**Kick-off: raspberry picking robot**

Soft-fruit growers in polytunnels can't find enough pickers in the peak weeks. They have asked for a self-driving robot with four arms that picks both sides of an alley in one pass and fills punnets on board. We plan to build ten a year.

**Crop**
- The alley is 1.5 m wide between the canopies, with 2.1 m of headroom.
- Ripe berries, 15 to 25 mm across, hang 750 to 1,550 mm above ground, up to 800 mm from the middle of the alley.
- They bruise easily, and the arms will touch canes and wires.

**Load and duty**
- 1 kg at the end of each arm.
- Fruit goes into 150 g punnets, 112 × 178 × 45 mm. Ten stand in the growers' 600 × 400 × 75 mm crate, which has to carry 20 N. We need at least 35 punnets between unloadings.
- 48 V supply, six hours on a charge at 350 W average.
- 0.8 m/s on soft ground and 5% slopes.
- At most 300 kg, for the growers' trailers.

**Surroundings**
- Damp, dripping, dusty, 5 to 40 °C, with some rain between tunnels.
- Whatever touches fruit must come off for daily washing and suit food contact.
- People work alongside. Emergency stops must work without the computer, as stop category 1 of IEC 60204-1.

**Cost**
- Works cost of €50,000 each, tooling included, over the first year's ten.

**Making**
We are a small farm-machinery firm with an assembly hall, a welding bay and an electronics bench. Our regular suppliers do machining, casting, sheet metal, plastics moulding, 3D printing, rubber, extrusions, gears, circuit boards and coating. Catalogue drives and controls are open to us.

---

**Two rows from one alley**

The arms come first, because the alley decides where they can stand. The fruit is up to 800 mm from the middle. On the flanks of an 800 wide tower, with the same 238 from post to swing axis, that axis would stand 618 out. The fruit would then be only 130 to 180 beyond it, too close for an arm and its cup. So I hang the arms on the tower's two ends, two at each, with their swing axes 235 (low) and 205 (high) off the centre plane. The rear pair is turned half round, so each row gets one low and one high arm.

Swung out square, an arm reaches 270 + 42 + 285 + 112 = 709 from its swing axis. The upper arms therefore reach 914 from the middle, and the lower ones 944.

Four crates hold forty punnets; three would miss the 35. Four crates in a row would leave the middle two with no open end toward an arm. I stack them two by two, 640 apart in height. The roof ends up at 1,826, well under the headroom. The shoulders follow the same step, at 1,025 and 1,665. That costs something, as the check shows.

**An arm that may bump into canes**

Each arm has five axes: swing, roll along the upper link, turn, elbow and wrist. Four bought industrial arms would take more than the whole €50,000, so I build on catalogue bus servos, two to each axis.

The elbow sets the drive. With 1 kg at 397 mm, and 0.9 kg of forearm and 0.4 kg of hand allowed for, it needs 3.9 + 1.3 + 1.4 = 6.6 Nm. Two servos of 2.1 Nm straight on the joint give only 4.2. Through tendons from 34 to 72 mm pulleys they give 2 × 2.1 × 72/34 = 8.9 Nm. The other axes work out in the same way:

- Roll needs about 11 Nm at worst, rolled 45° with the forearm held out level to that side, and has 12.1.
- Turn needs about 5.4 Nm when the link is rolled 45°, and has 6.3.
- Wrist needs about 1.4 Nm, and has 2.1.
- Swing carries no weight on level ground, and has 10.5 Nm to accelerate the arm.

Tendons also give the softness I want among canes. The cord is a braid on an elastic core that stiffens as it stretches, so a joint yields, and yields less when its two servos pull against each other. At a stall a small pulley pulls 10.6 / 0.017 = 624 N. A knot may keep only 40% of a cord's strength, so I take UHMWPE with a 4 kN break. The wrist's smaller servos pull 4.1 / 0.021 = 195 N, and polyester of 1.5 kN is enough there.

Swing, roll and turn run in 25 × 37 × 7 ball bearings, elbow and wrist in 608s. The swing bearings sit 267 apart. The loaded arm's moment of about 19 Nm puts only 70 N on each. Roll and turn share one hollow shaft design in 7075-T6, because a 17.5 window for cables weakens it just where the torque passes. Every joint has a magnetic encoder on its axis, since an elastic cord makes the servo's own angle a poor guide.

**Berry to punnet**

Two fingers would need room on both sides of a berry that hangs against leaves. I use an upright cup instead. It rises round the berry, and a ring of food-grade silicone, 0.8 thick, is blown up to hold it while the arm pulls down. The entry is 32 across, which leaves 7 over the largest berry. The fruit collects in the hand, and a door underneath lets it out.

The arm folds back to the open end of its station and empties into a small basket. Lead screws carry the basket 580 across and 381 along to each punnet, where it tips. Everything there is light, so 20 mm slotted profile and 8 mm rods do.

**Ten a year**

The robot has about 35 different nylon pieces. Moulds at even €5,000 each would add €17,500 to every robot in the first year. Powder-printed PA12 needs no tools, and lets pulleys, servo pockets and cable ways grow into one piece. I bore or ream the bearing seats afterwards. The two seats inside the link can't be reached by a tool, so the bearings there are bonded.

The frame is sawn 40 mm slotted profile in 6063-T6, screwed mostly into its tapped ends. A welded steel frame would need a jig and would eat into the 300 kg. Covers are laser-cut and folded sheet. Machining is kept mostly for pieces that hold bearings in line: milled shoulder discs, turned trunnions and shafts. The membrane is moulded in silicone.

**Driving and power**

Two geared hub motors and two castors steer by difference in speed, which saves four steering drives. At 270 kg a 5% slope takes 132 N, and soft ground at a tenth of the weight takes 265 N. The motors give 2 × 30 / 0.13 = 462 N, and run at 1 m/s.

The 48 V, 50 Ah battery holds 2.4 kWh, or 6.9 hours at 350 W. It lies low between the legs and slides out sideways. Each arm has its own 12 V converter, and a trunk cable up the tower to a small box by its shoulder. From there the looms enter the arm along the swing axis and go on through the hollow roll shaft, so neither motion drags them. Beyond the link they hang in loose loops.

Two stop buttons and five laser scanners open a safety relay. It brakes the wheels and cuts the servos off their bus at once, then drops two contactors 0.3 s later. The computer has no part in it.

**Building and service**

Chassis, legs and wheels come first, then the wired tray from below, then the deck, the battery and the end skirts. Posts follow, then the stations, built on the bench and lowered in level by level. The arms are built from the hand inward and hung on their rails complete. Cables, roof and side covers close the job. Four screws and a plug free a side cover. One screw frees a hand for washing, once its plug, air tube and cameras are off. A thumb screw frees a basket.

**What holds and what doesn't**

- Alley 1.5 m: met. The body and axles measure 1,100, and the castors reach about 1,300 when they swivel sideways.
- Headroom 2.1 m: met, at about 1,830 over the roof's screw heads, and about 2,000 with an upper arm rolled and stretched straight up.
- Reach of 800: met, with 914 at the shorter-reaching arms.
- Fruit from 750 to 1,550: missed in part. With an upright cup, a level link and the fruit 800 out, the lower arms stop at about 1,090 and the upper ones start at about 1,300. Rolling the link may close some of that gap, but I haven't shown it. The two shoulder heights must come 1,300 − 1,090 = 210 closer together, and a cup's height of 37 more, as each cup rises round its berry from below; whether 750 and 1,550 then stay in reach is still to be shown. New back plates must take up the shift, because the rails would bar the upper baskets if they moved along, and the arms' way to the baskets has to be laid out again.
- Berries of 15 to 25 mm: they fit the entry. Grip and bruising are to be tested, and so is the fall of up to about 150 into the basket.
- 1 kg an arm: met in holding torque, except at the roll axis, which has only 12.1 − 11 = 1.1 Nm to spare on estimated weights and is to be tested; missed as a lasting load. At worst the elbow cords pull about 92 N, and the roll cords about 110 N, on servo outputs meant for about 40 N. Turn's cords pull 5.4 / 0.072 = 75 N, and on any axis the preload of both runs alone puts 2 × 25 = 50 N on an output. That stays open until all motor pulleys run in bearings of their own, so that a servo passes on nothing but torque. Room for these bearings has to be worked out, and so has their weight, which eats into what the roll axis has to spare.
- 35 punnets: met, with 40 in the growers' crates.
- 20 N in a crate: met. With the crate's own 9 N each runner takes 14.5 N, at most 2.6 Nm over its 720, or about 4 MPa in a profile that yields at 170.
- Six hours at 350 W: met by a new battery, with 2.1 of its 2.4 kWh. Aged below 88% it falls short and must be replaced. The real average draw is to be tested.
- 0.8 m/s and 5%: met in pull, as slope and soft ground together take 132 + 265 = 397 of the 462 N, and full crates add 15. Grip is to be tested on wet soil.
- 300 kg: met on estimate. Base 92, battery 26, tower 54, stations 45, electrics 15 and arms 36 make 268 kg.
- Damp, dust, heat and rain: missed at the bus servos, otherwise to be tested. The arm bearings have only their own lips as seals. The bus servos have no protection rating and stand partly open, so they need covers or a sealed type.
- Washing and food contact: hands and baskets come off. The printed nylon is to be tested for food contact.
- Category 1 stop: laid out so for the arms, to be tested; missed at the wheels, whose torque goes off at once (category 0). Their driver must first brake them under power, and lose its torque by a timed output of the safety relay. Missed at the stations too, which run on until their power drops: the safety relay must first make their controllers halt them. A single front scanner behind the castors would leave a narrow blind wedge by each, and someone could be run into there. So two hang outside the front skirt, over 50 clear of the castors' swing. A castor that swivels right forward still stands about 30 into their view to that side; their fields are to be tested with the castors swivelled. The scanners drawn are plain lidars; to guard people they must be type 3 to IEC 61496-3. The arms have no brakes, so without power they sink slowly. Whether one can trap someone has to be worked out; if so, every joint that bears weight needs a brake.
- €50,000: not costed; quotes for all parts have to show it. Catalogue servos, printed nylon, sawn profile and a single mould, for the membrane, serve it.

Nothing on board grades or weighs the fruit.

**What the model still lacks**

The closer shoulders, the pulley bearings, the covered or sealed servos, the powered stop of wheels and stations, and the safety-rated scanners aren't yet in the model that follows. All hold up its release, and until the scanners' fields are tested it doesn't drive among people at all.

design.py (build123d, millimetres) builds the pieces and their assembly, and ends with product, the parts list, where each made piece names the folder of its shop programs. Its other words: bodies: what moves as one, the first standing still; joins: how the copies of a body hold; joints: a tree, each at 0 in the pose drawn; couples: gears, screws, belts and cables; rolls: how it runs on the floor; cables: drawn only; order: each copy with the way it comes from, and how far; show: about six seconds of the product at work; along: threaded on before the wire is fixed; carries: the load of its use; yearly: how many are made in a year; spec: the ratings, loads, sizes and flows of such a product; drives: what moves each axis; tools: tool points with their payload. Part 1 of 6:

FILE: design.py
"""Four-arm raspberry harvester: a wheeled tower with four tendon-driven arms and four punnet stations."""
import math
from collections import defaultdict, namedtuple
from functools import cache

from build123d import *


# ================================================================ features that many pieces share
CUT, KEEP = Mode.SUBTRACT, Mode.INTERSECT
X, Y, Z = Vector(1, 0, 0), Vector(0, 1, 0), Vector(0, 0, 1)
SIDES = (1, -1)
LEAD_IN = 0.5  # chamfer at the mouth of seats and pockets
EDGE_BREAK = 0.3  # on the cut edges that a hand meets; pieces too large for the tumbler get it at the bench, before their coat
PLAY, TIGHT = 0.3, 0.08  # between printed pieces; of a press fit in reamed nylon
BOND, GLUE = 0.3, 0.1  # round what is bonded into a printed hole, and into a reamed one
SLIP = 0.03  # off a journal that slides into its bearing by hand; medium-strength retaining compound, with activator, holds it there and yields to a puller
CLEAR = {2: 2.4, 2.2: 2.7, 2.5: 2.9, 2.9: 3.4, 3: 3.4, 4: 4.5, 4.2: 4.8, 5: 5.5, 6: 6.6, 8: 9}  # clearance holes
PITCH = {2: 0.4, 2.5: 0.45, 3: 0.5, 4: 0.7, 5: 0.8, 6: 1, 8: 1.25, 12: 1.75, 20: 1.5, 22: 1.5}
PILOT = {2.2: 1.7, 2.9: 2.3, 4.2: 3.3}  # for thread-forming screws


def polar(radius, angle):
    return radius * math.cos(math.radians(angle)), radius * math.sin(math.radians(angle))


def square_to(axis, level):
    """The sketch plane across an axis. Its coordinates are y, z across x; x, z across y; x, y across z."""
    return {"x": Plane.YZ.offset(level), "y": Plane.XZ.offset(-level), "z": Plane.XY.offset(level)}[axis]


def at(point, way=Z, across=None):
    """A place whose z points along way."""
    way = Vector(way)
    return Location(Plane(point, x_dir=across or (Y if abs(way.X) > 0.9 else X - way * (X.dot(way) / way.dot(way))), z_dir=way))


def outline(corners):
    """A face from corners (u, v), or (u, v, radius) where one is rounded."""
    with BuildSketch(mode=Mode.PRIVATE) as sketch:
        area = sum(a[0] * b[1] - b[0] * a[1] for a, b in zip(corners, [*corners[1:], corners[0]]))
        Polygon(*[c[:2] for c in (corners if area > 0 else corners[::-1])], align=None)
        for radius in sorted({c[2] for c in corners if c[2:] and c[2]}):
            spots = [Vector(c[:2]) for c in corners if c[2:] and c[2] == radius]
            fillet([v for v in sketch.vertices() if any((Vector(v) - s).length < 1e-4 for s in spots)], radius)
    return sketch.sketch


def rectangle(u0, u1, v0, v1, radius=0):
    return [(u0, v0, radius), (u1, v0, radius), (u1, v1, radius), (u0, v1, radius)]


def mirrored(half):
    """A whole outline from its half on the side of +u."""
    return [*half, *[(-c[0], *c[1:]) for c in half[::-1] if c[0]]]


def slab(axis, shape, start, end, mode=Mode.ADD, edge=0):
    """Extrudes corners or a sketch along an axis; edge breaks both rims."""
    face = square_to(axis, min(start, end)) * (outline(shape) if isinstance(shape, list) else shape)
    way = {"x": X, "y": Y, "z": Z}[axis]
    solid = extrude(face, abs(end - start), dir=way, mode=Mode.PRIVATE).solid()
    if edge:
        solid = solid.chamfer(edge, None, [e for f in solid.faces().filter_by(Axis((0, 0, 0), way)) for e in f.outer_wire().edges()])
    add(solid, mode=mode)


def block(x0, x1, y0, y1, z0, z1, mode=Mode.ADD):
    with Locations(((x0 + x1) / 2, (y0 + y1) / 2, (z0 + z1) / 2)):
        Box(abs(x1 - x0), abs(y1 - y0), abs(z1 - z0), mode=mode)


def turned(profile, places=(Location(),), mode=Mode.ADD):
    """Revolves a profile of (radius, height) about the z of each place."""
    solid = Solid.revolve((Plane.XZ * outline(profile)).face(), 360, Axis.Z)
    add([solid.moved(place) for place in places], mode=mode)


def rod(d, start, end, places=(Location(),), mode=Mode.ADD, edge=0):
    """A cylinder along the z of each place; edge chamfers both ends."""
    low, high, r = min(start, end), max(start, end), d / 2
    side = [(r - edge, low), (r, low + edge), (r, high - edge), (r - edge, high)] if edge else [(r, low), (r, high)]
    turned([(0, low), *side, (0, high)], places, mode)


def bore(places, *steps, lead=0):
    """Sinks a stepped hole, (diameter, depth) by (diameter, depth), against the z of each place."""
    r = steps[0][0] / 2
    profile, top = ([(0, 0), (r + lead, 0)], -lead) if lead else ([(0, 0)], 0)
    for d, depth in steps:
        profile += [(d / 2, top), (d / 2, -depth)]
        top = -depth
    turned([*profile, (0, top)], places, CUT)


def pocket(place, corners, depth):
    """A pocket with a lead-in, against the z of its place."""
    face = outline(corners).face()
    mouth = Solid.extrude_taper(face.moved(Pos(0, 0, -LEAD_IN)), Z * LEAD_IN, -45)
    add([Solid.extrude(face, -Z * depth).moved(place), mouth.moved(place)], mode=CUT)


def sector(place, section, start, end, mode=Mode.ADD):
    """Revolves a section (r0, r1, z0, z1) about the z of a place, from one angle to the other."""
    add(Solid.revolve((Plane.XZ * outline(rectangle(*section))).face(), end - start, Axis.Z).moved(place * Rot(0, 0, start)), mode=mode)


def break_edges(part, edge):
    """Chamfers outline and windows of the sheet that is being built, on both faces and over its bends."""
    faces, rims = list(part.faces().sort_by(SortBy.AREA)), []
    for _ in SIDES:
        skin = [faces.pop()]
        for face in skin:
            skin += [f for e in face.edges() for f in faces if f not in skin and e in f.edges() and f.normal_at(e @ 0.5).dot(face.normal_at(e @ 0.5)) > 0.999]
        faces, edges = [f for f in faces if f not in skin], [e for f in skin for e in f.edges()]
        rims += [e for e in edges if edges.count(e) == 1 and not e.is_closed]
    chamfer(rims, edge)


def spots(points, level=0, way=Z):
    return [at((u, v, level), way) for u, v in points]


def tapped(d, start, end, male=False):
    return {"male": male, "d": d, "pitch": PITCH[d], "from": list(start), "to": list(end)}


# ================================================================ standard parts
CAP_HEAD = {2: (3.8, 1.5), 2.5: (4.5, 2), 3: (5.5, 2.5), 4: (7, 3), 5: (8.5, 4), 6: (10, 5), 8: (13, 6)}  # head, key
BUTTON_HEAD = {3: (5.7, 1.65, 2), 4: (7.6, 2.2, 2.5), 5: (9.5, 2.75, 3), 6: (10.5, 3.3, 4), 8: (14, 4.4, 5)}
PAN_HEAD = {2.2: (4.2, 1.8), 2.9: (5.5, 2.4), 4.2: (8, 3.5)}
NUT = {3: (5.5, 2.4, 4), 8: (13, 6.8, 9.2), 12: (18, 10.8, 14.4)}  # lock nuts: across flats, height of the hexagon, and over the nylon ring
Bearing = namedtuple("Bearing", "bore outside width land")  # land: the inner ring's outside
BEARING_6805, BEARING_608 = Bearing(25, 37, 7, 28.8), Bearing(8, 22, 7, 12.5)
MAGNET_D, MAGNET_H = 6, 3
INSERTS = {3: (4, 6), 4: (5, 8), 5: (6, 6)}  # heat-set: hole and length, by thread


def make_cap_screw(d, length):
    head, key = CAP_HEAD[d]
    with BuildPart() as part:
        turned([(0, -length), (d / 2, -length), (d / 2, 0), (head / 2, 0), (head / 2, d), (0, d)])
        slab("z", hexagon(key), d * 0.45, d, CUT)
    return part.part


def hexagon(flats):
    return [polar(flats / math.sqrt(3), a) for a in range(0, 360, 60)]


def make_button_screw(d, length):
    head, high, key = BUTTON_HEAD[d]
    with BuildPart() as part:
        turned([(0, -length), (d / 2, -length), (d / 2, 0), (head / 2, 0), (head / 2, high * 0.3), (key * 0.7, high), (0, high)])
        slab("z", hexagon(key), high * 0.3, high, CUT)
    return part.part


def make_countersunk_screw(d, length):
    with BuildPart() as part:
        turned([(0, -length), (d / 2, -length), (d / 2, -0.62 * d), (1.12 * d, 0), (0, 0)])
        slab("z", hexagon(BUTTON_HEAD[d][2]), -0.4 * d, 0, CUT)
    return part.part


def make_tapping_screw(d, length):
    head, high = PAN_HEAD[d]
    with BuildPart() as part:
        turned([(0, -length), (d * 0.1, -length), (d / 2, d * 0.8 - length), (d / 2, 0), (head / 2, 0), (head / 2, high * 0.6), (head / 3, high), (0, high)])
        arm, web = head / 4, d / 10
        slab("z", mirrored([(web, -arm), (web, -web), (arm, -web), (arm, web), (web, web), (web, arm)]), high / 2, high, CUT)
    return part.part


def make_nut(d):
    flats, high, top = NUT[d]
    with BuildPart() as part:
        slab("z", hexagon(flats), 0, high)
        turned([(0, high), (0.47 * flats, high), (0.4 * flats, top), (0, top)])
        rod(d, 0, top, mode=CUT)
    return part.part


def make_ring(inside, outside, start, end):
    with BuildPart() as part:
        turned(rectangle(inside / 2, outside / 2, start, end))
    return part.part


def make_washer(size):
    inside, outside, thick = size
    return make_ring(inside, outside, 0, thick)


def make_insert(d):
    return make_ring(d, INSERTS[d][0], -INSERTS[d][1], 0)


def insert_hole(d, spare=2):
    return INSERTS[d][0], INSERTS[d][1] + spare


def make_inner_ring(bearing):
    return make_ring(bearing.bore, bearing.land, 0, bearing.width)


def make_outer_ring(bearing):
    return make_ring(bearing.land + 0.6, bearing.outside, 0, bearing.width)


def make_pin(d, length):
    with BuildPart() as part:
        rod(d, 0, length, edge=d / 20)
    return part.part


# ================================================================ arm: sizes
# An arm's frame: origin where the swing and roll axes cross, x along the link, z up.
Servo = namedtuple("Servo", "width nose tail depth horn horn_top boss circle horn_screw horn_angles ears")  # of its tapped holes only those in use are drawn
BIG = Servo(33.5, 13.75, 44.75, 44, 26, 2.9, 10, 22, 2.5, (0, 45, 135, 180, 225, 315), [(13.5, -10.5), (-13.5, -42.5)])  # XM540 bus servo; the knots lie over two of its horn's eight holes
SMALL = Servo(28.5, 11.25, 35.25, 34, 20.5, 2.3, 8, 16, 2, range(0, 360, 45), [(11, -9), (-11, -32)])  # XM430 bus servo
SERVO_WALL, SERVO_GRIP = 5, 2.3  # the wall that a servo hangs on, and what is left of it under a screw head
CORD, WRIST_CORD = 2.5, 4  # tendons
GROOVE_AT = 11  # from a servo's face to its tendon
PULLEY_W, RIM = 10, 3  # a flange stands RIM above the tendon's middle
MOTOR_PULLEY, SMALL_PULLEY, WRIST_MOTOR_PULLEY = 48, 34, 42  # pulleys are sized at the tendon's middle; roll and elbow, which bear the weight, take the small one
SWING_PULLEY, ROLL_PULLEY, TURN_PULLEY, ELBOW_PULLEY, WRIST_PULLEY = 168, 98, 72, 72, 56
KNOT_D, KNOT_DEPTH, CORD_BEND, HORN_GRIP = 7, 8.8, 6, 8.5  # a knot's pocket, and the radius of the tendon's way into it
Anchor = namedtuple("Anchor", "turns offset inside")  # turns in the lane; the way's offset from the lane's middle; how far inside the tendon the pocket lies
MOTOR_ANCHOR, ELBOW_ANCHOR = Anchor(2, 2.1, 9), Anchor(1.5, 1.5, 7.5)
SHOE, SHOE_HOLES = (18, 6, 11), [(-6, 0), (6, 0)]  # both runs of a tendon end in crimped stops inside a shoe in the joint's pulley
TakeUp = namedtuple("TakeUp", "travel screw")  # what a shoe takes out of each run, and its screw's length
LONG_TAKE_UP, SHORT_TAKE_UP = TakeUp(14, 30), TakeUp(8, 25)  # swing and turn; roll, whose runs are shorter
SHOE_SUNK, SHOE_STOP = 6, (4.2, 9)  # a shoe starts this deep, and its screw draws it home on the pocket's floor, which gives the cord its preload; the room for a crimped stop 4 x 8 and the cord's fused end
SWING_RANGE, ROLL_RANGE, TURN_RANGE, OVERRUN = 90, 45, 140, 5  # degrees each way; the hard stops stand OVERRUN further on
SWING_STOP_R, ROLL_STOP, TURN_STOP, STOP_DEPTH = 66, (44.5, 51.5, 20), (30, 37, 10), 5  # a lug's radii and half angle

BACK_X, BACK_T, BACK_W = -170, 8, 176  # lattice plate: front face, thickness, width
ARM_RAILS = (-153, 118)  # heights of the two rails that carry it
BACK_BOLTS = [(s * 100, z) for s in SIDES for z in ARM_RAILS]
DISC_D, DISC_T, DISC_TAB = 178, 15, 110
DISC_FACES = (-150, 110)  # inner faces of the lower and the upper disc
DISC_SCREW_Y, TONGUE_W, TONGUE_L = 38, 40, 6
SINK_M6 = 13.44  # for the head of ISO 10642 M6
SWING_MOTORS = [(-141, 36, 95), (-141, -36, 103)]  # x, y, height of the tendon
CARRIER_SCREWS = [(s * 76, 70) for s in SIDES]

BODY_R, FOOT_Z, HEAD_Z, HEAD_TOP = 80, (-148, -132), (74, 90), 108
CHEEK_X, CHEEK_W, CHEEK_RING = (55, 70), 96, 130
CHEEK_SCREWS = [(s * 28, z) for s in SIDES for z in (-140, 82)]
CHEEK_SCREW_X = 66
DRUM_RIM_T, DRUM_RIM_GRIP, DRUM_RIM_SCREWS = 3, 9, [polar(60.5, a) for a in (53, 127, 233, 307)]  # a bright rim behind the cheek's ring covers the drum's front edge
DRUM_D, DRUM_T, DRUM_X = 110, 2, (-110, 55)
DRUM_SEAM = 35  # degrees from the bottom
DRUM_SPIGOT = DRUM_D - 2 * DRUM_T - 2 * PLAY
DRUM_EASE, DRUM_PAD = 1.2, 10  # the rolled drum springs onto pads of this half angle; between them it has room to be out of round, and for its weld
DRUM_SLIT = (70, 56)  # angle from the bottom and length; a roll tendon's shoe passes through it
CAP_SCREW_X, CAP_SCREW_ANGLE, LOOM_PORT_X, LEAD_PORT_X = -104, 58, 3, -26
DRUM_PORTS, GROMMET_D, GROMMET_GRIP = [(LOOM_PORT_X, 180), (LEAD_PORT_X, 0)], 25, 0.5  # for cables
ROLL_AXIS = at((0, 0, 0), X, -Z)  # angles about it count from the bottom toward +y
ROLL_MOTORS = [(33, 60, -102), (43, -60, -102)]  # x of the tendon, y, z
SERVO_ROOF = (14, 7)  # length and thickness, over a roll servo
SADDLE_X, SADDLE_W = (-62, -43), 90

SEAT_WALL, SEAT_RELIEF = 15, 33  # every wall that holds a 6805
SHAFT_SPAN = 114  # over both bearings
SHAFT_COLLAR, COLLAR_D, FLANGE_D, FLANGE_T = 13, 28.5, 56, 4
FLANGE_SINK = 8  # the flange and its screw heads lie in a pocket of the link
LINK_FACE = SHAFT_COLLAR + FLANGE_T - FLANGE_SINK
FLANGE_SCREWS = [polar(21, a) for a in (45, 135, 225, 315)]
SHAFT_BORE, SHAFT_BORE_END, SHAFT_WINDOW, SHAFT_PIN, PIN_D, PIN_L = 18, 69, 57, 84, 6, 50
WINDOW_D, GUIDE_SEAT, GUIDE_FLANGE = 17.5, 17, 25  # the cables' way into the roll shaft, and the guide that lines it
PIN_HOLE = PIN_D - 0.02
NOSE_D, NOSE_L = 12, 5  # the end that holds the encoder's magnet
ROLL_SHAFT_X = CHEEK_X[0] + BEARING_6805.width
BULKHEAD_X = ROLL_SHAFT_X - SHAFT_SPAN + BEARING_6805.width
CHEEK_SEAT, BULKHEAD_SEAT = at((CHEEK_X[0], 0, 0), -X), at((BULKHEAD_X, 0, 0), X)
SADDLE_SCREW_X = BULKHEAD_X - SEAT_WALL / 2
TRUNNION_SHANK, TRUNNION_COLLAR = 14, 2
BUSH_BORE, BUSH_BRIM, BUSH_TOP, LOOM_SEAL_L = 15.6, 36, 24, 10
STRANDS, STRAND_D = [(-3.4, -1.4), (3.6, -1.5), (0.5, 3.6)], (7, 6, 4)  # servo loom, signal loom and air tube, side by side: 14.4 across, in bores of 15 to 18
TRUNNION_SEAT, FOOT_SEAT, HEAD_SEAT = (BEARING_6805.bore, TRUNNION_SHANK + 0.5), at((0, 0, FOOT_Z[0]), -Z), Pos(0, 0, HEAD_TOP)

LINK_L, LINK_W, LINK_H, LINK_WALL = 270, 98, 130, 6
HUB_X = (ROLL_SHAFT_X + LINK_FACE, 91)
TURN_PLANE = 40  # the two tendons run this far above and below the link's middle
TURN_MOTORS = [(150, -24, TURN_PLANE), (150, 24, -TURN_PLANE)]
TURN_DRUM_D, TURN_DRUM_GAP = 66, 1.5  # it stands on the lower bearing, and is this much short of the upper one
HUB_SCREWS = [at((HUB_X[0] + 10, *polar(48, a)), X) for a in (75, 105, 255, 285)]
LINK_WAY = (7.2, 14)  # half width and half height of the cables' way between the servos
LINK_PORT, LINK_PORT_D, LINK_SKIN = (202, 12), 22, 4  # cables leave through the floor here, and through the roof opposite

ELBOW = (42, -195)  # from the turn axis, out and down
EYE, EYE_D = (-55, -140), 15
ELBOW_MOTORS = {1: (28, -105), -1: (-28, -143)}  # left, right
FOREARM_L = 285
WRIST_MOTORS = {1: (187, 28), -1: (202, -20)}
FORK, YOKE = (11, 21), (22, 29)  # half widths of the inner and the outer cheeks, at elbow and wrist
FORK_R, TENDON_Y = 24, 34
BLOCK_HALF = TENDON_Y - GROOVE_AT + SERVO_WALL
HINGE_PIN_D, HINGE_PIN_END, PULLER_DEPTH = 12, 33, 6  # an M4 thread in its end draws the pin
PIN_NOSE_D, HINGE_PIN_TIP, ENCODER_RISE = 7.8, 9, 5  # the pin carries the magnet 2 clear of the bearing's steel, so the encoder stands on a boss
PEG_D, PEG_L, PEG_SLOT = 8, 4, 9.5  # the pin centres a pulley, and a peg only drives it, in a radial slot of this length
ELBOW_PEGS, WRIST_PEGS = (26, (60, 140, 220, 300)), (17, (180,))  # distance from the axis, angles
CLAMP_HOLES, CLAMP_T, PULLEY_DISH, PULLEY_HUB = 13, 1.5, 2, 20
PULLEY_SCREWS, PULLEY_GRIP = [polar(17, a) for a in (-62, -130)], 6.5  # they hold a joint's pulley on its yoke, whatever is done to the clamp
ELBOW_CLAMP, WRIST_CLAMP = (20.5, 0), (15, 90)  # distance from the axis, angle
COVER_SEAM, COVER_BOSSES = -18, [(70, -22.5), (128, 22.5)]

CUP_X, HAND_Z = 112, (-14, 22)
VESSEL_D, VESSEL_MOUTH = 48, 51  # it widens toward its door, so that berries can't wedge
HAND_SEAM, DOVETAIL, DOVETAIL_FLOOR = 42, (30, 15, 18), 8  # the hand lifts off the wrist for washing; the dovetail's tip, and its half widths at root and tip
HAND_SCREW, HAND_GRIP = (36, -9), 9
CUP_D, CUP_ENTRY, CUP_RING_T, CUP_BAND, CUP_SLEEVE, CUP_H = 61, 32, 4, 12, 24, 37
CUP_LUGS, LUG_D, LUG_H, LUG_GRIP = [polar(32, a) for a in (45, 135, 225, 315)], 7.5, 9.5, 8.5  # the grip is that of the hand's ears
CUP_TAB = (28, 4, 16)  # under the air port, a tab of the ring clocks it in the hand: inner radius, depth, half angle
CHAMBER_D, SLEEVE_D = 44, 52
MEMBRANE_T, LIP_T, LIP_SQUEEZE, LOWER_LIP = 0.8, 3, 0.6, 56  # food-grade silicone of 20 Shore A: it meets a berry of 15 at about 0.2 bar
LIP_GAP = LIP_T - LIP_SQUEEZE
AIR_PORT_AT, AIR_PORT_DROP = (-34, 0, 7), 30  # M5 port for a push-in fitting
CAMERA_D, CAMERA_L = 14.5, 55  # 14.5 endoscope camera
CLIP_L, CLIP_T, CLIP_GAP = 24, 1.7, 6.5
CLIP_RIB, CLIP_RIB_AT = 0.35, 7  # the open clip springs, and its rib snaps into the groove behind the camera's head
CAMERA_AT, CAMERA_RISE, CAMERA_TOE = (81, 43, 46), 40, 35
MICRO_BODY, MICRO_EARS = (-5.9, 16.6, 6.1), [(-8.6, 0), (19.3, 0)]  # 9 g micro servo
MICRO_TOWER, MICRO_SPLINE, SPLINE = 8.3, 11.5, (4.8, 4.3, 20)  # the spline's tips, roots and teeth
HORN_HUB, HORN_ARMS, HORN_Z = 7, (32, 4), (8.8, 11, 12.5)  # the servo's own two-armed horn: length, width at the tips; foot of the hub, and both faces of the arms
DOOR_X, DOOR_T, DOOR_OPEN, DOOR_HUB = 72, 3, 90, HORN_Z[2] + 2
DOOR_PLUG, DOOR_PLUG_AT, CLIP_BARB = (7, 21), (63, -17.5, 13), 0.5  # the door servo's lead parts here when the hand comes off

ENCODER_BOARD, ENCODER_HOLES, BOARD_T = (-25, 9, -11, 11), [(-20, 7), (-20, -7)], 1.6
CAP_H, CAP_GRIP, CAP_WALL, CAP_ROOF, CAP_BEAD = 8, 2, 2.3, 1.2, 0.8  # a bead of sealant fills the gap under the cap's rim
LEAD_WAY, ENCODER_LEADS, ENCODER_LEAD_D = (-16, 0.5), (-10, -6), 3  # the plug's way through the cap's wall, and where the two leads lie in it


# ================================================================ arm: shared features
def servo_place(point, way, tail):
    """Where a servo stands whose tendon runs through point, with its output along way and its case toward tail."""
    return at(Vector(point) - way * GROOVE_AT, way, way.cross(tail))


SWING_SERVOS = [servo_place(p, Z, Y * math.copysign(1, p[1])) for p in SWING_MOTORS]
ROLL_SERVOS = [servo_place(p, X, Y * -math.copysign(1, p[1])) for p in ROLL_MOTORS]
TURN_SERVOS = [servo_place(p, Z * math.copysign(1, p[2]), -X) for p in TURN_MOTORS]
ELBOW_SERVOS = [servo_place((x, s * TENDON_Y, z), Y * s, X * -s) for s, (x, z) in ELBOW_MOTORS.items()]
WRIST_SERVOS = [servo_place((x, s * TENDON_Y, z), Y * s, -X) for s, (x, z) in WRIST_MOTORS.items()]
ELBOW_ENCODER = at((ELBOW[0], FORK[0] - ENCODER_RISE, ELBOW[1]), -Y, Vector(1, 0, -1))
WRIST_ENCODER = at((FOREARM_L, FORK[0] - ENCODER_RISE, 0), -Y, X)
TURN_ENCODER = at((LINK_L, 0, LINK_H / 2))
ROLL_ENCODER = at((BULKHEAD_X - SEAT_WALL, 0, 0), -X, Z)
SWING_ENCODER = at((0, 0, DISC_FACES[0] - DISC_T), -Z, X)
DOOR_SERVO = at((DOOR_X, 0, HAND_Z[0] - PLAY + MICRO_TOWER), -Z, Y)
CUP_PLACE = Pos(CUP_X, 0, HAND_Z[1] + CUP_RING_T)
SWING_SHOES = [Rot(0, 0, math.degrees(math.atan2(-y, -x))) * at((SWING_PULLEY / 2 + RIM, 0, z), X, Y) for x, y, z in SWING_MOTORS]
ROLL_SHOES = [Rot(math.copysign(70, y), 0, 0) * at((x, 0, ROLL_PULLEY / 2 + RIM), Z, Y) for x, y, _ in ROLL_MOTORS]
TURN_SHOES = [Rot(angle, 0, 0) * at((19, 27, 14), Y, Z) for angle in (0, 180)]  # beside the shaft
CABLE_GUIDE = Pos(ROLL_SHAFT_X - SHAFT_WINDOW, 0, GUIDE_SEAT)
AIR_PORT = Pos(AIR_PORT_AT) * Rot(0, -AIR_PORT_DROP, 0) * at((0, 0, 0), -X)


def camera_place(side):
    run, rise = polar(1, CAMERA_RISE)
    forward, inward = polar(run, CAMERA_TOE)
    way = Vector(forward, -side * inward, rise)
    return at((CAMERA_AT[0], side * CAMERA_AT[1], CAMERA_AT[2]), way, Z - way * rise)


def all_ears(servo):
    return mirrored(servo.ears)


def servo_seat(place, servo, depth, ears=None):
    """The pocket that keys a servo, the hole for its horn, and sunk holes for its screws."""
    half = servo.width / 2 + PLAY
    pocket(place * at((0, 0, -depth), -Z, X), rectangle(-half, half, -servo.nose - PLAY, servo.tail + PLAY), depth)
    bore([place * Pos(0, 0, SERVO_WALL)], (servo.horn + 1, SERVO_WALL))
    bore([place * p for p in spots(ears or servo.ears, SERVO_WALL)], (5.2, SERVO_WALL - SERVO_GRIP), (CLEAR[2.5], SERVO_WALL))


def micro_seat(place, depth):
    """A micro servo's ears lie on z = 0 of the place; its case passes through to the depth."""
    x0, x1, half = MICRO_BODY
    pocket(place * Rot(180, 0, 0), rectangle(x0 - PLAY, x1 + PLAY, -half - PLAY, half + PLAY), depth)
    bore([place * p for p in spots(MICRO_EARS, 0, -Z)], (PILOT[2.2], 5.5))


def snap_clip(place, d, foot, length, wall=1.5, barb=CLIP_BARB):
    """Two springy cheeks for a round body that lies along the y of the place; they stand on a floor, foot below it."""
    r, throat = d / 2, d / 2 - barb
    lip = math.sqrt(r * r - throat * throat)
    side = outline(mirrored([(r + wall, -foot), (r + wall, lip + 2 * wall), (r + 0.4 * wall, lip + 2 * wall), (throat, lip + 0.6), (throat, 0)]))
    add(Solid.extrude((square_to("y", -length / 2) * side).face(), Y * length).moved(place))
    rod(d, -length / 2, length / 2, [place * at((0, 0, 0), Y)], CUT)


def groove(d, level, cord=CORD):
    """Corners of a pulley's profile, going up, where the joint's range takes less than the tendon's wrap."""
    root, lip = (d - cord) / 2, d / 2 + RIM
    return [(lip, level - 3), (root, level - cord / 2), (root, level + cord / 2), (lip, level + 3)]


def lanes(d, level, turns=1.5, flange=None):
    """The same where it takes more: so many turns lie side by side."""
    root, lip, half = (d - CORD) / 2, (flange or d) / 2 + RIM, (turns + 1) * CORD / 2
    return [(lip, level - half), (root, level - half), (root, level + half), (lip, level + half)]


def knot_pockets(d, level, angle, anchor):
    """Each end of a tendon leaves its lane beside a flange, by a way that curves off the lane's floor with no edge, and is knotted in a pocket of the face."""
    knot, centre = d / 2 - anchor.inside, d / 2 + PLAY - CORD_BEND
    lag = math.degrees(math.acos((knot ** 2 + centre ** 2 - CORD_BEND ** 2) / (2 * knot * centre)))
    for s in SIDES:
        start, pivot = Vector(polar(knot, s * angle)), Vector(polar(centre, s * (angle - lag)))
        section = Plane(start + Z * (level + s * anchor.offset), x_dir=start - pivot, z_dir=Z.cross(start - pivot))
        add(Solid.revolve(Face(Wire.make_circle((CORD + 0.5) / 2, section)), pivot.get_angle(start - pivot), Axis(pivot, Z * -s)), mode=CUT)
        bore([Pos(start + Z * (level + PULLEY_W / 2))], (KNOT_D, KNOT_DEPTH))


def shoe_floor(take_up):
    return SHOE_SUNK + take_up.travel + SHOE[2]


def shoe_seat(place, take_up):
    """The pocket that guides a tension shoe, with round edges for both runs, and the hole for its screw's insert."""
    half, wide, edge = SHOE[0] / 2 + PLAY, SHOE[1] / 2 + PLAY, -6
    floor, tip = shoe_floor(take_up), SHOE_SUNK + take_up.travel + take_up.screw
    side = outline(mirrored([(half, -floor), (half, edge, 4), (half + 5, edge), (half + 5, 6)]))
    add(Solid.extrude((square_to("y", -wide) * side).face(), Y * 2 * wide).moved(place), mode=CUT)
    bore([place * Pos(0, 0, -floor)], insert_hole(3, 1), (CLEAR[3], tip + 1 - floor))


def stop_lug(place, lug, middle=0):
    """It stands on z = 0, and reaches over a gap of 1 into its track."""
    r0, r1, half = lug
    sector(place, (r0, r1, -1, STOP_DEPTH + 0.5), middle - half, middle + half)


def stop_track(place, lug, travel, middle=0):
    """A groove under z = 0, whose ends are the joint's hard stops."""
    r0, r1, half = lug
    sector(place, (r0 - 0.6, r1 + 0.6, -STOP_DEPTH, 0), middle - half - travel - OVERRUN, middle + half + travel + OVERRUN, CUT)


def ease_drum(start, end, pads, outside=False):
    """Cuts a seat of the drum back between its pads."""
    r = DRUM_D / 2 - 1 if outside else DRUM_D / 2 - DRUM_T - DRUM_EASE
    for a, b in zip(pads, [*pads[1:], pads[0] + 360]):
        sector(ROLL_AXIS, (r, r + DRUM_EASE + 1, start, end), a + DRUM_PAD, b - DRUM_PAD, CUT)


def anchor_holes(d, level, angles):
    """A wrist tendon leaves the groove here, and is knotted or clamped on the face."""
    way, r = WRIST_CORD + 0.5, d / 2 - WRIST_CORD + 0.5
    rod(way, level - way / 2, level + PULLEY_W / 2, spots([polar(r, a) for a in angles]), CUT)
    with Locations(*[Rot(0, 0, a) * Pos((r + d / 2) / 2, 0, level) for a in angles]):
        Box(d / 2 - r, way, way, mode=CUT)  # the cord's way from the groove to the hole


def shaft_seat(place, through, tight=TIGHT):
    """The seat of a 6805, relieved under its inner ring."""
    bore([place], (BEARING_6805.outside - tight, BEARING_6805.width), (SEAT_RELIEF, BEARING_6805.width + 1), (through, SEAT_WALL), lead=LEAD_IN)


def flange_seat(place):
    """The pilot of a joint shaft's flange, with holes for four heat-set inserts."""
    bore([place], (FLANGE_D + PLAY, FLANGE_SINK), lead=LEAD_IN)
    bore([place * p for p in spots(FLANGE_SCREWS, -FLANGE_SINK)], insert_hole(4))


def encoder_outline(grow, radius=0):
    x0, x1, y0, y1 = ENCODER_BOARD
    return rectangle(x0 - grow, x1 + grow, y0 - grow, y1 + grow, radius)


def encoder_seat(place):
    bore([place * p for p in spots(ENCODER_HOLES)], (PILOT[2.2], 7.5))


def fork_faces(x, z):
    return [at((x, s * FORK[1], z), Y * s) for s in SIDES]


def fork_seats(x, z, encoder):
    """A 608 from outside in each inner cheek; a driver reaches the encoder's screws through the right one."""
    add(Solid.extrude(outline(encoder_outline(CAP_WALL + 0.4, 3)).face(), -Z * (ENCODER_RISE + 1)).moved(encoder))
    bore(fork_faces(x, z), (BEARING_608.outside - TIGHT, BEARING_608.width), (18, FORK[1] - FORK[0]), lead=LEAD_IN)
    bore([encoder], (14, ENCODER_RISE + 1))
    encoder_seat(encoder)
    rod(7, 2 * FORK[0] - ENCODER_RISE, sum(FORK) - ENCODER_RISE, [encoder * p for p in spots(ENCODER_HOLES)], CUT)


def clamp_holes(clamp):
    return [(clamp[0] + u, v) for u, v in (polar(s * CLAMP_HOLES / 2, clamp[1]) for s in SIDES)]


def pulley_place(side):
    return at((0, side * YOKE[1], 0), Y * side, X)


def peg_places(radius, angles):
    return [Rot(0, 0, angle) * Pos(radius, 0, 0) for angle in angles]


def yoke_seats(pegs):
    """Each outer cheek takes a hinge pin, and the pegs and the two screws of its pulley."""
    faces, thick = [pulley_place(s) for s in SIDES], YOKE[1] - YOKE[0]
    bore(faces, (HINGE_PIN_D, thick), lead=LEAD_IN)
    for place in [f * p for f in faces for p in peg_places(*pegs)]:
        pocket(place, rectangle(-PEG_SLOT / 2, PEG_SLOT / 2, -(PEG_D + PLAY) / 2, (PEG_D + PLAY) / 2, PEG_D / 2), PEG_L + 0.5)
    bore([f * p for f in faces for p in spots(PULLEY_SCREWS)], (PILOT[2.9], thick))


def shaft_holes(place):
    """Bore and cross pin hole of a hub on a joint shaft."""
    inner = BEARING_6805.width
    bore([place * at((0, 0, inner), -Z)], (BEARING_6805.bore + 0.2, SHAFT_SPAN - 2 * inner), lead=LEAD_IN)
    rod(PIN_D - TIGHT, -50, 50, [place * at((0, 0, SHAFT_PIN), X)], CUT)


# ================================================================ arm: bought units
def make_servo_case(servo):
    half = servo.width / 2
    with BuildPart() as part:
        slab("z", rectangle(-half, half, -servo.tail, servo.nose, 2), -servo.depth, 0)
        bore([Location()], (8.2, 8))
        bore(spots(all_ears(servo)), (2.5, 5))
        block(-9, 9, -servo.tail + 6, -servo.tail + 16, -servo.depth, -servo.depth + 6, CUT)  # well of the two keyed bus sockets
    return part.part


def horn_holes(servo):
    return [polar(servo.circle / 2, angle) for angle in servo.horn_angles]


def make_servo_horn(servo):
    with BuildPart() as part:
        turned([(0, -7.8), (4, -7.8), (4, 0.3), (servo.horn / 2, 0.3), (servo.horn / 2, servo.horn_top), (servo.boss / 2, servo.horn_top),
                (servo.boss / 2, servo.horn_top + 2), (0, servo.horn_top + 2)])
        bore(spots(horn_holes(servo), servo.horn_top), (servo.horn_screw, servo.horn_top))
        bore([Pos(0, 0, servo.horn_top + 2)], (3, 9))
    return part.part


def make_micro_case():
    x0, x1, half = MICRO_BODY
    with BuildPart() as part:
        block(x0, x1, -half, half, -18.4, 4.3)
        block(x0 - 4.8, x1 + 4.8, -half, half, -2.5, 0)
        rod(11.6, 4.3, MICRO_TOWER)
        bore([Pos(0, 0, MICRO_TOWER)], (5.6, 4))
        bore(spots(MICRO_EARS), (2.4, 2.5))
    return part.part


def spline():
    return [polar(SPLINE[k % 2] / 2, 180 * k / SPLINE[2]) for k in range(2 * SPLINE[2])]


def make_micro_output():
    with BuildPart() as part:
        rod(5.4, MICRO_TOWER - 3.8, MICRO_TOWER)
        slab("z", spline(), MICRO_TOWER, MICRO_SPLINE)
        bore([Pos(0, 0, MICRO_SPLINE)], (2, 6))
    return part.part


def horn_outline(grow=0):
    tip, end, waist = HORN_ARMS[0] / 2 + grow, HORN_ARMS[1] / 2 + grow, HORN_HUB / 2 + grow
    return mirrored([(3, -waist), (tip, -end, 1.5), (tip, end, 1.5), (3, waist)])


def make_micro_horn():
    """In the servo's frame."""
    foot, low, top = HORN_Z
    with BuildPart() as part:
        rod(HORN_HUB - 0.2, foot, top)
        slab("z", horn_outline(), low, top)
        slab("z", spline(), foot, MICRO_SPLINE, CUT)
        rod(CLEAR[2], MICRO_SPLINE, top, mode=CUT)
    return part.part


def horn_seat(place, mouth):
    """The pocket that both arms of a micro servo's horn drive; its mouth lies at that height over the servo's ears."""
    pocket(place * at((0, 0, mouth), -Z, X), horn_outline(PLAY / 2), HORN_Z[2] - mouth)


def make_tendon(joint, motor, span, cord=CORD):
    """Both runs of a tendon, from the joint's pulley at the origin to the motor's on +x."""
    angle = math.degrees(math.acos((joint - motor) / 2 / span))
    a, b = Vector(polar(joint / 2, angle)), Vector(polar(motor / 2, angle)) + X * span
    with BuildPart() as part:
        with BuildLine() as path:
            Line(a, b)
            ThreePointArc(b, (span + motor / 2, 0), (b.X, -b.Y))
            Line((b.X, -b.Y), (a.X, -a.Y))
            ThreePointArc((a.X, -a.Y), (-joint / 2, 0), a)
        with BuildSketch(Plane(a, z_dir=b - a)):
            Circle(cord / 2)
        sweep(path=path.line, is_frenet=False)
    return part.part


def clip_rib(r):
    return [(r, CLIP_RIB_AT - 1.8), (r - CLIP_RIB, CLIP_RIB_AT - 0.4), (r - CLIP_RIB, CLIP_RIB_AT + 0.4), (r, CLIP_RIB_AT + 1.8)]


def make_camera():
    r, front = CAMERA_D / 2, CLIP_L / 2
    with BuildPart() as part:
        turned([(0, front - CAMERA_L), (3, front - CAMERA_L), (r, front - CAMERA_L + 3, 3), *clip_rib(r), (r, front), (r - 1.5, front), (r - 1.5, front - 1), (0, front - 1)])
    return part.part


def make_air_fitting():
    with BuildPart() as part:
        rod(5, -5, 0)
        slab("z", hexagon(10), 0, 10)
        rod(9, 10, 15, edge=0.8)
        bore([Pos(0, 0, 15)], (4.1, 11), (3, 20))
    return part.part


# ================================================================ arm: mount
BACK_OUTLINE = mirrored([(112, -173, 6), (112, -135, 6), (BACK_W / 2, -120, 8), (76, -62, 8), (45, -16, 8), (BACK_W / 2, 22, 8), (BACK_W / 2, 88, 8), (112, 100, 6), (112, 138, 6)])
BACK_WINDOWS = [rectangle(-10, 10, 5, 90, 6), mirrored([(45, -128, 6), (20, -58, 6)]),
                *[[(s * 32, 18, 5), (s * 63, 46, 5), (s * 63, 90, 5), (s * 32, 90, 5)] for s in SIDES]]
DISC_MIDDLES = (DISC_FACES[0] - DISC_T / 2, DISC_FACES[1] + DISC_T / 2)
DISC_SCREWS = [(s * DISC_SCREW_Y, z) for s in SIDES for z in DISC_MIDDLES]


def make_back_plate(edge=EDGE_BREAK):
    """Lies flat here: x across the arm, y up, z = 0 on the rails."""
    with BuildPart() as part:
        slab("z", BACK_OUTLINE, 0, BACK_T)
        for window in [*BACK_WINDOWS, *[rectangle(-TONGUE_W / 2 - 0.2, TONGUE_W / 2 + 0.2, z - DISC_T / 2 - 0.2, z + DISC_T / 2 + 0.2) for z in DISC_MIDDLES]]:
            slab("z", window, 0, BACK_T, CUT)
        bore(spots(BACK_BOLTS, BACK_T), (CLEAR[8], BACK_T))
        bore(spots(CARRIER_SCREWS, BACK_T), (CLEAR[4.2], BACK_T))
        bore(spots(DISC_SCREWS, 0, -Z), (CLEAR[6], BACK_T), lead=(SINK_M6 - CLEAR[6]) / 2)
        if edge:
            break_edges(part, edge)
    return part.part


DISC_POCKET_DEPTH, DISC_POCKET_R = 11, 8
DISC_POCKETS = [rectangle(-146, -SWING_STOP_R - 10, -46, 46, DISC_POCKET_R), rectangle(10 - SWING_STOP_R, -32, -44, 44, DISC_POCKET_R), rectangle(30, 70, -40, 40, DISC_POCKET_R),
                *[[(x, s * y, DISC_POCKET_R) for x, y in ((-24, 30), (22, 30), (22, 76), (-24, 76))] for s in SIDES]]
DISC_ENCODER = at((0, 0, -DISC_T), -Z, X)
DISC_BORE, DISC_TIGHT = 21, 0.02
KNOT_PORTS, KNOT_PORT_D = [(-124, s * 33) for s in SIDES], 22  # the swing tendons are knotted in their motors' pulleys through these
DISC_RELIEF = 6.5  # the cutter's radius beside the tongue


def disc_outline():
    with BuildSketch(mode=Mode.PRIVATE) as sketch:
        Circle(DISC_D / 2)
        add(outline(rectangle(BACK_X, 0, -DISC_TAB / 2, DISC_TAB / 2)))
        fillet([v for v in sketch.vertices() if BACK_X < v.X < 0], 20)
        add(outline(rectangle(BACK_X - TONGUE_L, BACK_X, -TONGUE_W / 2, TONGUE_W / 2)))
        with Locations(*[(BACK_X - 2, s * (TONGUE_W / 2 + DISC_RELIEF)) for s in SIDES]):
            SlotOverall(2 * DISC_RELIEF + 4, 2 * DISC_RELIEF, mode=CUT)
    return sketch.sketch


def make_shoulder_disc():
    """z = 0 is its inner face."""
    with BuildPart() as part:
        slab("z", disc_outline(), -DISC_T, 0)
        for corners in DISC_POCKETS:
            slab("z", corners, -DISC_POCKET_DEPTH, 0, CUT)
        shaft_seat(Location(), DISC_BORE, DISC_TIGHT)
        bore([DISC_ENCODER * p for p in spots(ENCODER_HOLES)], (2.5, 5.5), (2.05, 7))
        bore([at((BACK_X, s * DISC_SCREW_Y, -DISC_T / 2), -X) for s in SIDES], (6, 14), (5, 18))
        bore(spots(KNOT_PORTS), (KNOT_PORT_D, DISC_T))
        bore([Pos(-SWING_STOP_R, 0, 0)], (6, DISC_T))  # for the stop screw
    return part.part


def trunnion_profile():
    """Its shank is knurled, and bites into the nylon."""
    r, width, top = BEARING_6805.bore / 2, BEARING_6805.width, -TRUNNION_COLLAR
    shank = r + 0.04
    return [(shank - 1, top - TRUNNION_SHANK), (shank, top - TRUNNION_SHANK + 1), (shank, top), (COLLAR_D / 2, top), (COLLAR_D / 2, 0), (r, 0), (r, width - LEAD_IN), (r - LEAD_IN, width)]


def nose_profile(start):
    end = start + NOSE_L
    return [(NOSE_D / 2, start), (NOSE_D / 2, end), (MAGNET_D / 2 + 0.05, end), (MAGNET_D / 2 + 0.05, end - MAGNET_H), (0, end - MAGNET_H)]


def make_upper_trunnion():
    profile = trunnion_profile()
    with BuildPart() as part:
        turned([(SHAFT_BORE / 2, profile[0][1]), *profile, (SHAFT_BORE / 2, profile[-1][1])])
    return part.part


def make_lower_trunnion():
    profile = trunnion_profile()
    with BuildPart() as part:
        turned([(0, profile[0][1]), *profile, *nose_profile(BEARING_6805.width)])
    return part.part


def make_swing_carrier():
    low, front = 55, SWING_MOTORS[0][0] + BIG.width / 2 + 3.5
    tops = [z - GROOVE_AT + SERVO_WALL for *_, z in SWING_MOTORS]
    with BuildPart() as part:
        slab("z", rectangle(BACK_X, front, -85, 85, 3), low, tops[0])
        slab("z", rectangle(BACK_X, front, -85, -19, 3), tops[0], tops[1])
        slab("z", rectangle(BACK_X + 6, front - 4, -15, 15, 3), low, tops[0], CUT)
        for place in SWING_SERVOS:
            servo_seat(place, BIG, place.position.Z - low)
        bore([at((BACK_X, y, z), -X) for y, z in CARRIER_SCREWS], (PILOT[4.2], 12))
    return part.part


def motor_pulley(servo, winding):
    """z = 0 is the servo's face; winding is the profile that takes the tendon."""
    low, top, lip = GROOVE_AT - PULLEY_W / 2, GROOVE_AT + PULLEY_W / 2, winding[0][0]
    turned([(0, servo.horn_top), (servo.horn / 2, servo.horn_top), (servo.horn / 2, low), (lip, low), *winding, (lip, top - 0.4), (lip - 0.4, top), (0, top)])
    bore([at((0, 0, servo.horn_top), -Z)], (servo.boss + PLAY, 2.3), (CLEAR[3], top), lead=LEAD_IN)
    bore(spots(horn_holes(servo), top), (2 * servo.horn_screw + 0.4, top - HORN_GRIP), (servo.horn_screw + 0.2, top))


def make_motor_pulley():
    """The swing axis' range winds one and three quarter turns on it."""
    with BuildPart() as part:
        motor_pulley(BIG, lanes(MOTOR_PULLEY, GROOVE_AT, MOTOR_ANCHOR.turns))
        knot_pockets(MOTOR_PULLEY, GROOVE_AT, 90, MOTOR_ANCHOR)
    return part.part

def make_small_motor_pulley():
    """At the end of the joint's range each run still wraps lane and way by three quarters of a turn, which eases its knot."""
    with BuildPart() as part:
        motor_pulley(BIG, lanes(SMALL_PULLEY, GROOVE_AT, MOTOR_ANCHOR.turns, MOTOR_PULLEY))
        knot_pockets(SMALL_PULLEY, GROOVE_AT, 90, MOTOR_ANCHOR)
    return part.part


def make_wrist_motor_pulley():
    with BuildPart() as part:
        motor_pulley(SMALL, groove(WRIST_MOTOR_PULLEY, GROOVE_AT, WRIST_CORD))
        anchor_holes(WRIST_MOTOR_PULLEY, GROOVE_AT, (-101, -79))
    return part.part


def make_tension_shoe():
    """z = 0 lies under its screw's head. It is clamped on its sole, so that the pull of one run can't rock it."""
    (length, width, high), (stop, deep), way = SHOE, SHOE_STOP, CORD + 0.3
    point = stop / 2 / math.tan(math.radians(59))
    with BuildPart() as part:
        block(-length / 2, length / 2, -width / 2, width / 2, -high, 0)
        bore([Location()], (CLEAR[3], high))
        bore(spots(SHOE_HOLES), (way, high), lead=0.4)
        turned([(0, 0), (stop / 2, 0), (stop / 2, deep), (0, deep + point)], spots(SHOE_HOLES, -high), CUT)
    return part.part


def make_encoder_board():
    """The sensor is on top; the plug is underneath."""
    with BuildPart() as part:
        slab("z", rectangle(*ENCODER_BOARD, 1), 0, BOARD_T)
        bore(spots(ENCODER_HOLES, BOARD_T), (2.7, BOARD_T))
    return part.part


def make_encoder_cap():
    x0, x1, y0, y1 = ENCODER_BOARD
    with BuildPart() as part:
        slab("z", encoder_outline(CAP_WALL, 2.5), CAP_BEAD, CAP_H)
        slab("z", encoder_outline(PLAY), 0, BOARD_T, CUT)
        slab("z", rectangle(x0 + 8.5, x1 - 0.5, y0 + 0.5, y1 - 0.5, 0.4), BOARD_T, CAP_H - CAP_ROOF, CUT)
        block(*LEAD_WAY, y0 - CAP_WALL, y0 + 1, 0, CAP_H - CAP_ROOF, CUT)
        bore(spots(ENCODER_HOLES, CAP_H), (5.4, CAP_H - BOARD_T - CAP_GRIP), (CLEAR[2.2], CAP_H))
    return part.part


def make_encoder_seal():
    """Sealant: a bead round the cap's rim, which also fills the plug's way round the leads."""
    y0 = ENCODER_BOARD[2]
    with BuildPart() as part:
        slab("z", encoder_outline(CAP_WALL, 2.5), 0, CAP_BEAD)
        slab("z", encoder_outline(PLAY), 0, CAP_BEAD, CUT)
        block(*LEAD_WAY, y0 - CAP_WALL, y0 - PLAY, 0, CAP_H - CAP_ROOF)
        rod(ENCODER_LEAD_D, 0, CAP_WALL, [at((x, y0, BOARD_T + 2), -Y) for x in ENCODER_LEADS], CUT)
    return part.part


# ================================================================ arm: shoulder
def shoulder_plate(z0, z1, saddle_end):
    """What foot and head share: a round plate with a flat and a keyway for the cheek, and a saddle for the drum."""
    rod(2 * BODY_R, z0, z1)
    block(CHEEK_X[0], BODY_R, -BODY_R, BODY_R, z0, z1, CUT)
    slab("z", rectangle(*SADDLE_X, -SADDLE_W / 2, SADDLE_W / 2, 5), (z0 + z1) / 2, saddle_end)
    rod(DRUM_D, *DRUM_X, [at((0, 0, 0), X)], CUT)
    ease_drum(*DRUM_X, (0, 180), outside=True)
    pocket(at((CHEEK_X[0], 0, (z0 + z1) / 2), X, Y), rectangle(-15 - PLAY, 15 + PLAY, -3 - PLAY, 3 + PLAY), 3.5)
    bore([at((CHEEK_X[0], y, z), X) for y, z in CHEEK_SCREWS if z0 < z < z1], (PILOT[4.2], 16))


def saddle_screw(side):
    return at((SADDLE_SCREW_X, 0, side * (DRUM_D / 2 + 5)), Z * side)


def make_shoulder_foot():
    with BuildPart() as part:
        shoulder_plate(*FOOT_Z, -42)
        for place, (x, y, z) in zip(ROLL_SERVOS, ROLL_MOTORS):
            face, side = x - GROOVE_AT, math.copysign(1, y)
            y0, y1, floor = abs(y) - BIG.tail - PLAY, abs(y) + BIG.nose + PLAY, z - BIG.width / 2 - PLAY
            roof = z + BIG.width / 2
            slab("x", rectangle(side * (y0 - 4), side * (y1 + 3.5), FOOT_Z[1] - 4, roof + SERVO_ROOF[1], 3), face - 34, face + SERVO_WALL)
            block(face - 34, face - SERVO_ROOF[0], side * y0, side * y1, floor, roof + SERVO_ROOF[1], CUT)  # the servo drops in here, and slides under the roof
            block(face - 28, face - 4, side * y0, side * (y1 - 8), FOOT_Z[1], floor, CUT)
            servo_seat(place, BIG, 34, all_ears(BIG))
            for rib in (y - side * 30, y - side * 8, y + side * 8):  # its case bears on these, which take the tendon's pull
                slab("y", [(face, roof), (face + 4 - SERVO_ROOF[0], roof), (face - SERVO_ROOF[0], roof + 2 * PLAY), (face, roof + 2 * PLAY)], rib - 2, rib + 2)
        slab("x", rectangle(-32, -9, -124, -66, 6), *SADDLE_X, CUT)
        slab("x", rectangle(9, 32, -124, -66, 6), *SADDLE_X, CUT)
        bore([FOOT_SEAT], TRUNNION_SEAT, lead=LEAD_IN)
        rod(36, FOOT_Z[1] - 1, FOOT_Z[1] + 3)
        turned(rectangle(20, 40, FOOT_Z[0], FOOT_Z[1] - 5), mode=CUT)
        head, ends = CAP_HEAD[6][0] + 2 * PLAY, [180 - s * (SWING_RANGE + OVERRUN) for s in SIDES]  # the stop screw's track
        sector(Pos(0, 0, FOOT_Z[0]), (SWING_STOP_R - head / 2 - PLAY, SWING_STOP_R + head / 2 + PLAY, 0, STOP_DEPTH), *ends, CUT)
        rod(head, 0, STOP_DEPTH, spots([polar(SWING_STOP_R, a) for a in ends], FOOT_Z[0]), CUT)
        rod(9, 0, 100, [saddle_screw(-1)], CUT)
        rod(CLEAR[4.2], -6, 0, [saddle_screw(-1)], CUT)
    return part.part


def make_shoulder_head():
    lip = SWING_PULLEY / 2 + RIM
    with BuildPart() as part:
        shoulder_plate(*HEAD_Z, 42)
        turned([(0, HEAD_Z[1]), (lip, HEAD_Z[1]), *[c for *_, z in SWING_MOTORS for c in groove(SWING_PULLEY, z)], (lip, HEAD_TOP), (0, HEAD_TOP)])
        for angles in ((28, 80), (100, 170), (190, 260), (280, 332)):  # pockets between four ribs
            sector(Location(), (22, lip - 11, HEAD_Z[1] + 3, HEAD_TOP), *angles, CUT)
        turned(rectangle(20, 36, HEAD_Z[0], HEAD_Z[1] - 1), mode=CUT)
        bore([HEAD_SEAT], TRUNNION_SEAT, (SHAFT_BORE + 2, HEAD_TOP - HEAD_Z[0]), lead=LEAD_IN)
        rod(9, 0, 50, [saddle_screw(1)], CUT)
        rod(CLEAR[4.2], -6, 0, [saddle_screw(1)], CUT)
        for place in SWING_SHOES:
            shoe_seat(place, LONG_TAKE_UP)
    return part.part


def make_shoulder_cheek():
    x0, x1 = CHEEK_X
    axis = [at((0, 0, 0), X)]
    with BuildPart() as part:
        block(x0, BODY_R, -CHEEK_W / 2, CHEEK_W / 2, FOOT_Z[0], HEAD_Z[1] - PLAY)
        rod(2 * BODY_R, FOOT_Z[0], HEAD_Z[1], mode=KEEP)
        rod(CHEEK_RING, x0, x1 - 3, axis, edge=1.5)
        rod(DRUM_D + 8, x0, x1, axis, edge=1)
        rod(DRUM_D + 12, x1, BODY_R, axis, CUT)
        turned([(DRUM_SPIGOT / 2 - 4, x0), (DRUM_SPIGOT / 2 - 4, x0 - 6), (DRUM_SPIGOT / 2 - 1, x0 - 6), (DRUM_SPIGOT / 2, x0 - 5), (DRUM_SPIGOT / 2, x0)], axis)
        ease_drum(x0 - 6, x0, (0, 90, 180, 270))
        turned(rectangle(25, ROLL_STOP[0] - 5, x0, x1 - 5), axis, CUT)
        for middle in (0, 180):
            stop_track(ROLL_AXIS * Pos(0, 0, x1), ROLL_STOP, ROLL_RANGE, middle)
        slab("x", rectangle(-26, 26, -126, -72, 6), x0, x0 + 14, CUT)
        for z0, z1 in (FOOT_Z, HEAD_Z):
            block(x0 - 3, x0, -15, 15, (z0 + z1) / 2 - 3, (z0 + z1) / 2 + 3)
        shaft_seat(CHEEK_SEAT, 30)
        bore([at((BODY_R, y, z), X) for y, z in CHEEK_SCREWS], (9, BODY_R - CHEEK_SCREW_X), (CLEAR[4.2], BODY_R - x0))
        bore([at((BODY_R, y, z), X) for y, z in DRUM_RIM_SCREWS], (5.2, BODY_R - x0 - DRUM_RIM_GRIP), (CLEAR[2.5], BODY_R - x0))
    return part.part


def make_drum_rim():
    with BuildPart() as part:
        turned(rectangle(DRUM_D / 2 + DRUM_EASE, CHEEK_RING / 2, 0, DRUM_RIM_T))
        bore(spots(DRUM_RIM_SCREWS, DRUM_RIM_T), (2.5, DRUM_RIM_T))
    return part.part


def drum_spot(x, angle):
    """A place on the drum's outside, by its angle from the bottom toward +y."""
    down, side = polar(1, angle)
    return at((x, side * DRUM_D / 2, -down * DRUM_D / 2), (0, side, -down), X)


def drum_cuts():
    """Each opening in the drum: x, angle from the bottom, size along, size round."""
    cuts = [(SADDLE_SCREW_X, a, 5.5, 5.5) for a in (0, 180)] + [(CAP_SCREW_X, s * CAP_SCREW_ANGLE, 4, 4) for s in SIDES]
    cuts += [(x, angle, GROMMET_D, GROMMET_D) for x, angle in DRUM_PORTS]
    for x, y, z in ROLL_MOTORS:
        spread = math.degrees(math.acos((ROLL_PULLEY - SMALL_PULLEY) / 2 / math.hypot(y, z)) - math.acos(ROLL_PULLEY / (DRUM_D - DRUM_T)))
        cuts += [(x, math.degrees(math.atan2(y, -z)) + s * spread, 8, 20) for s in SIDES]
        cuts.append((x, -math.copysign(DRUM_SLIT[0], y), SHOE[1] + 1, DRUM_SLIT[1]))
    return cuts


def make_drum():
    with BuildPart() as part:
        turned(rectangle(DRUM_D / 2 - DRUM_T, DRUM_D / 2, *DRUM_X), [at((0, 0, 0), X)])
        for x, angle, along, around in drum_cuts():
            half = math.degrees((around - along) / (DRUM_D - DRUM_T))
            if half:
                sector(ROLL_AXIS, (DRUM_D / 2 - 10, DRUM_D / 2 + 1, x - along / 2, x + along / 2), angle - half, angle + half, CUT)
            rod(along, -10, 1, [drum_spot(x, end) for end in sorted({angle - half, angle + half})], CUT)
    return part.part


def make_drum_grommet():
    """z = 0 is the drum's outside."""
    r, axis = DRUM_D / 2, [at((0, 0, -DRUM_D / 2), X)]
    with BuildPart() as part:
        turned(rectangle(r - DRUM_T - 1.5, r + 1.5, -20, 20), axis)
        turned(rectangle(GROMMET_D / 2 - 1.5, GROMMET_D / 2 + 2.5, -10, 2), mode=KEEP)
        with BuildPart(mode=CUT):
            turned(rectangle(r - DRUM_T, r, -20, 20), axis)
            rod(GROMMET_D + GROMMET_GRIP, -10, 2, mode=CUT)
    return part.part


def make_cable_bush():
    """In the upper trunnion's frame. It turns with the shoulder, and its brim sheds the rain over the disc's bore."""
    r, inner, top, brim = (SHAFT_BORE - BOND) / 2, BUSH_BORE / 2, BEARING_6805.width, DISC_T + 0.5
    with BuildPart() as part:
        turned([(inner, -TRUNNION_COLLAR - TRUNNION_SHANK), (r, -TRUNNION_COLLAR - TRUNNION_SHANK), (r, top), (r + 1.1, top), (r + 1.1, brim), (BUSH_BRIM / 2, brim), (BUSH_BRIM / 2, brim + 1.5),
                (r + 2, brim + 3.5), (r + 1.5, BUSH_TOP, 0.8), (inner, BUSH_TOP, 1)])
    return part.part


def make_loom_seal():
    """Sealant, cast round both looms and the air tube in the mouth of the cable bush."""
    with BuildPart() as part:
        rod(BUSH_BORE, BUSH_TOP - LOOM_SEAL_L - 1, BUSH_TOP - 1)
        for (u, v), d in zip(STRANDS, STRAND_D):
            rod(d, 0, BUSH_TOP, [Pos(v, u, 0)], CUT)
    return part.part


def make_drum_bulkhead():
    x0, axis = BULKHEAD_X - SEAT_WALL, [at((0, 0, 0), X)]
    with BuildPart() as part:
        rod(DRUM_SPIGOT + PLAY, x0, BULKHEAD_X, axis, edge=1)
        ease_drum(x0, BULKHEAD_X, (0, 180))
        shaft_seat(BULKHEAD_SEAT, 20)
        encoder_seat(ROLL_ENCODER)
        rod(22, x0, BULKHEAD_X, [at((0, *polar(36, a)), X) for a in (0, 45, 135, 180, 225, 315)], CUT)
        bore([drum_spot(SADDLE_SCREW_X, a) for a in (0, 180)], (PILOT[4.2], 16))
    return part.part


def make_drum_cap():
    x, r = DRUM_X[0], DRUM_SPIGOT / 2 + PLAY / 2
    with BuildPart() as part:
        turned([(0, x - 4), (DRUM_D / 2 - 2, x - 4), (DRUM_D / 2, x - 2), (DRUM_D / 2, x), (r, x), (r, x + 10), (r - 1, x + 11), (r - 7, x + 11), (r - 7, x - 1.5), (0, x - 1.5)], [at((0, 0, 0), X)])
        ease_drum(x, x + 11, (-CAP_SCREW_ANGLE, CAP_SCREW_ANGLE, 180))
        bore([drum_spot(CAP_SCREW_X, s * CAP_SCREW_ANGLE) for s in SIDES], (PILOT[2.9], 10))
    return part.part


def shaft_profile():
    """z = 0 is the outer face of the first bearing. Both journals are a slip fit; between them it is eased to 0.1 under the bore."""
    r, waist, width, back = (BEARING_6805.bore - SLIP) / 2, (BEARING_6805.bore - 0.1) / 2, BEARING_6805.width, -SHAFT_COLLAR - FLANGE_T
    return [(FLANGE_D / 2 - LEAD_IN, back), (FLANGE_D / 2, back + LEAD_IN), (FLANGE_D / 2, -SHAFT_COLLAR), (COLLAR_D / 2, -SHAFT_COLLAR), (COLLAR_D / 2, 0), (r, 0),
            (r, width), (waist, width + 1), (waist, SHAFT_SPAN - width - 1), (r, SHAFT_SPAN - width), (r, SHAFT_SPAN - LEAD_IN), (r - LEAD_IN, SHAFT_SPAN)]
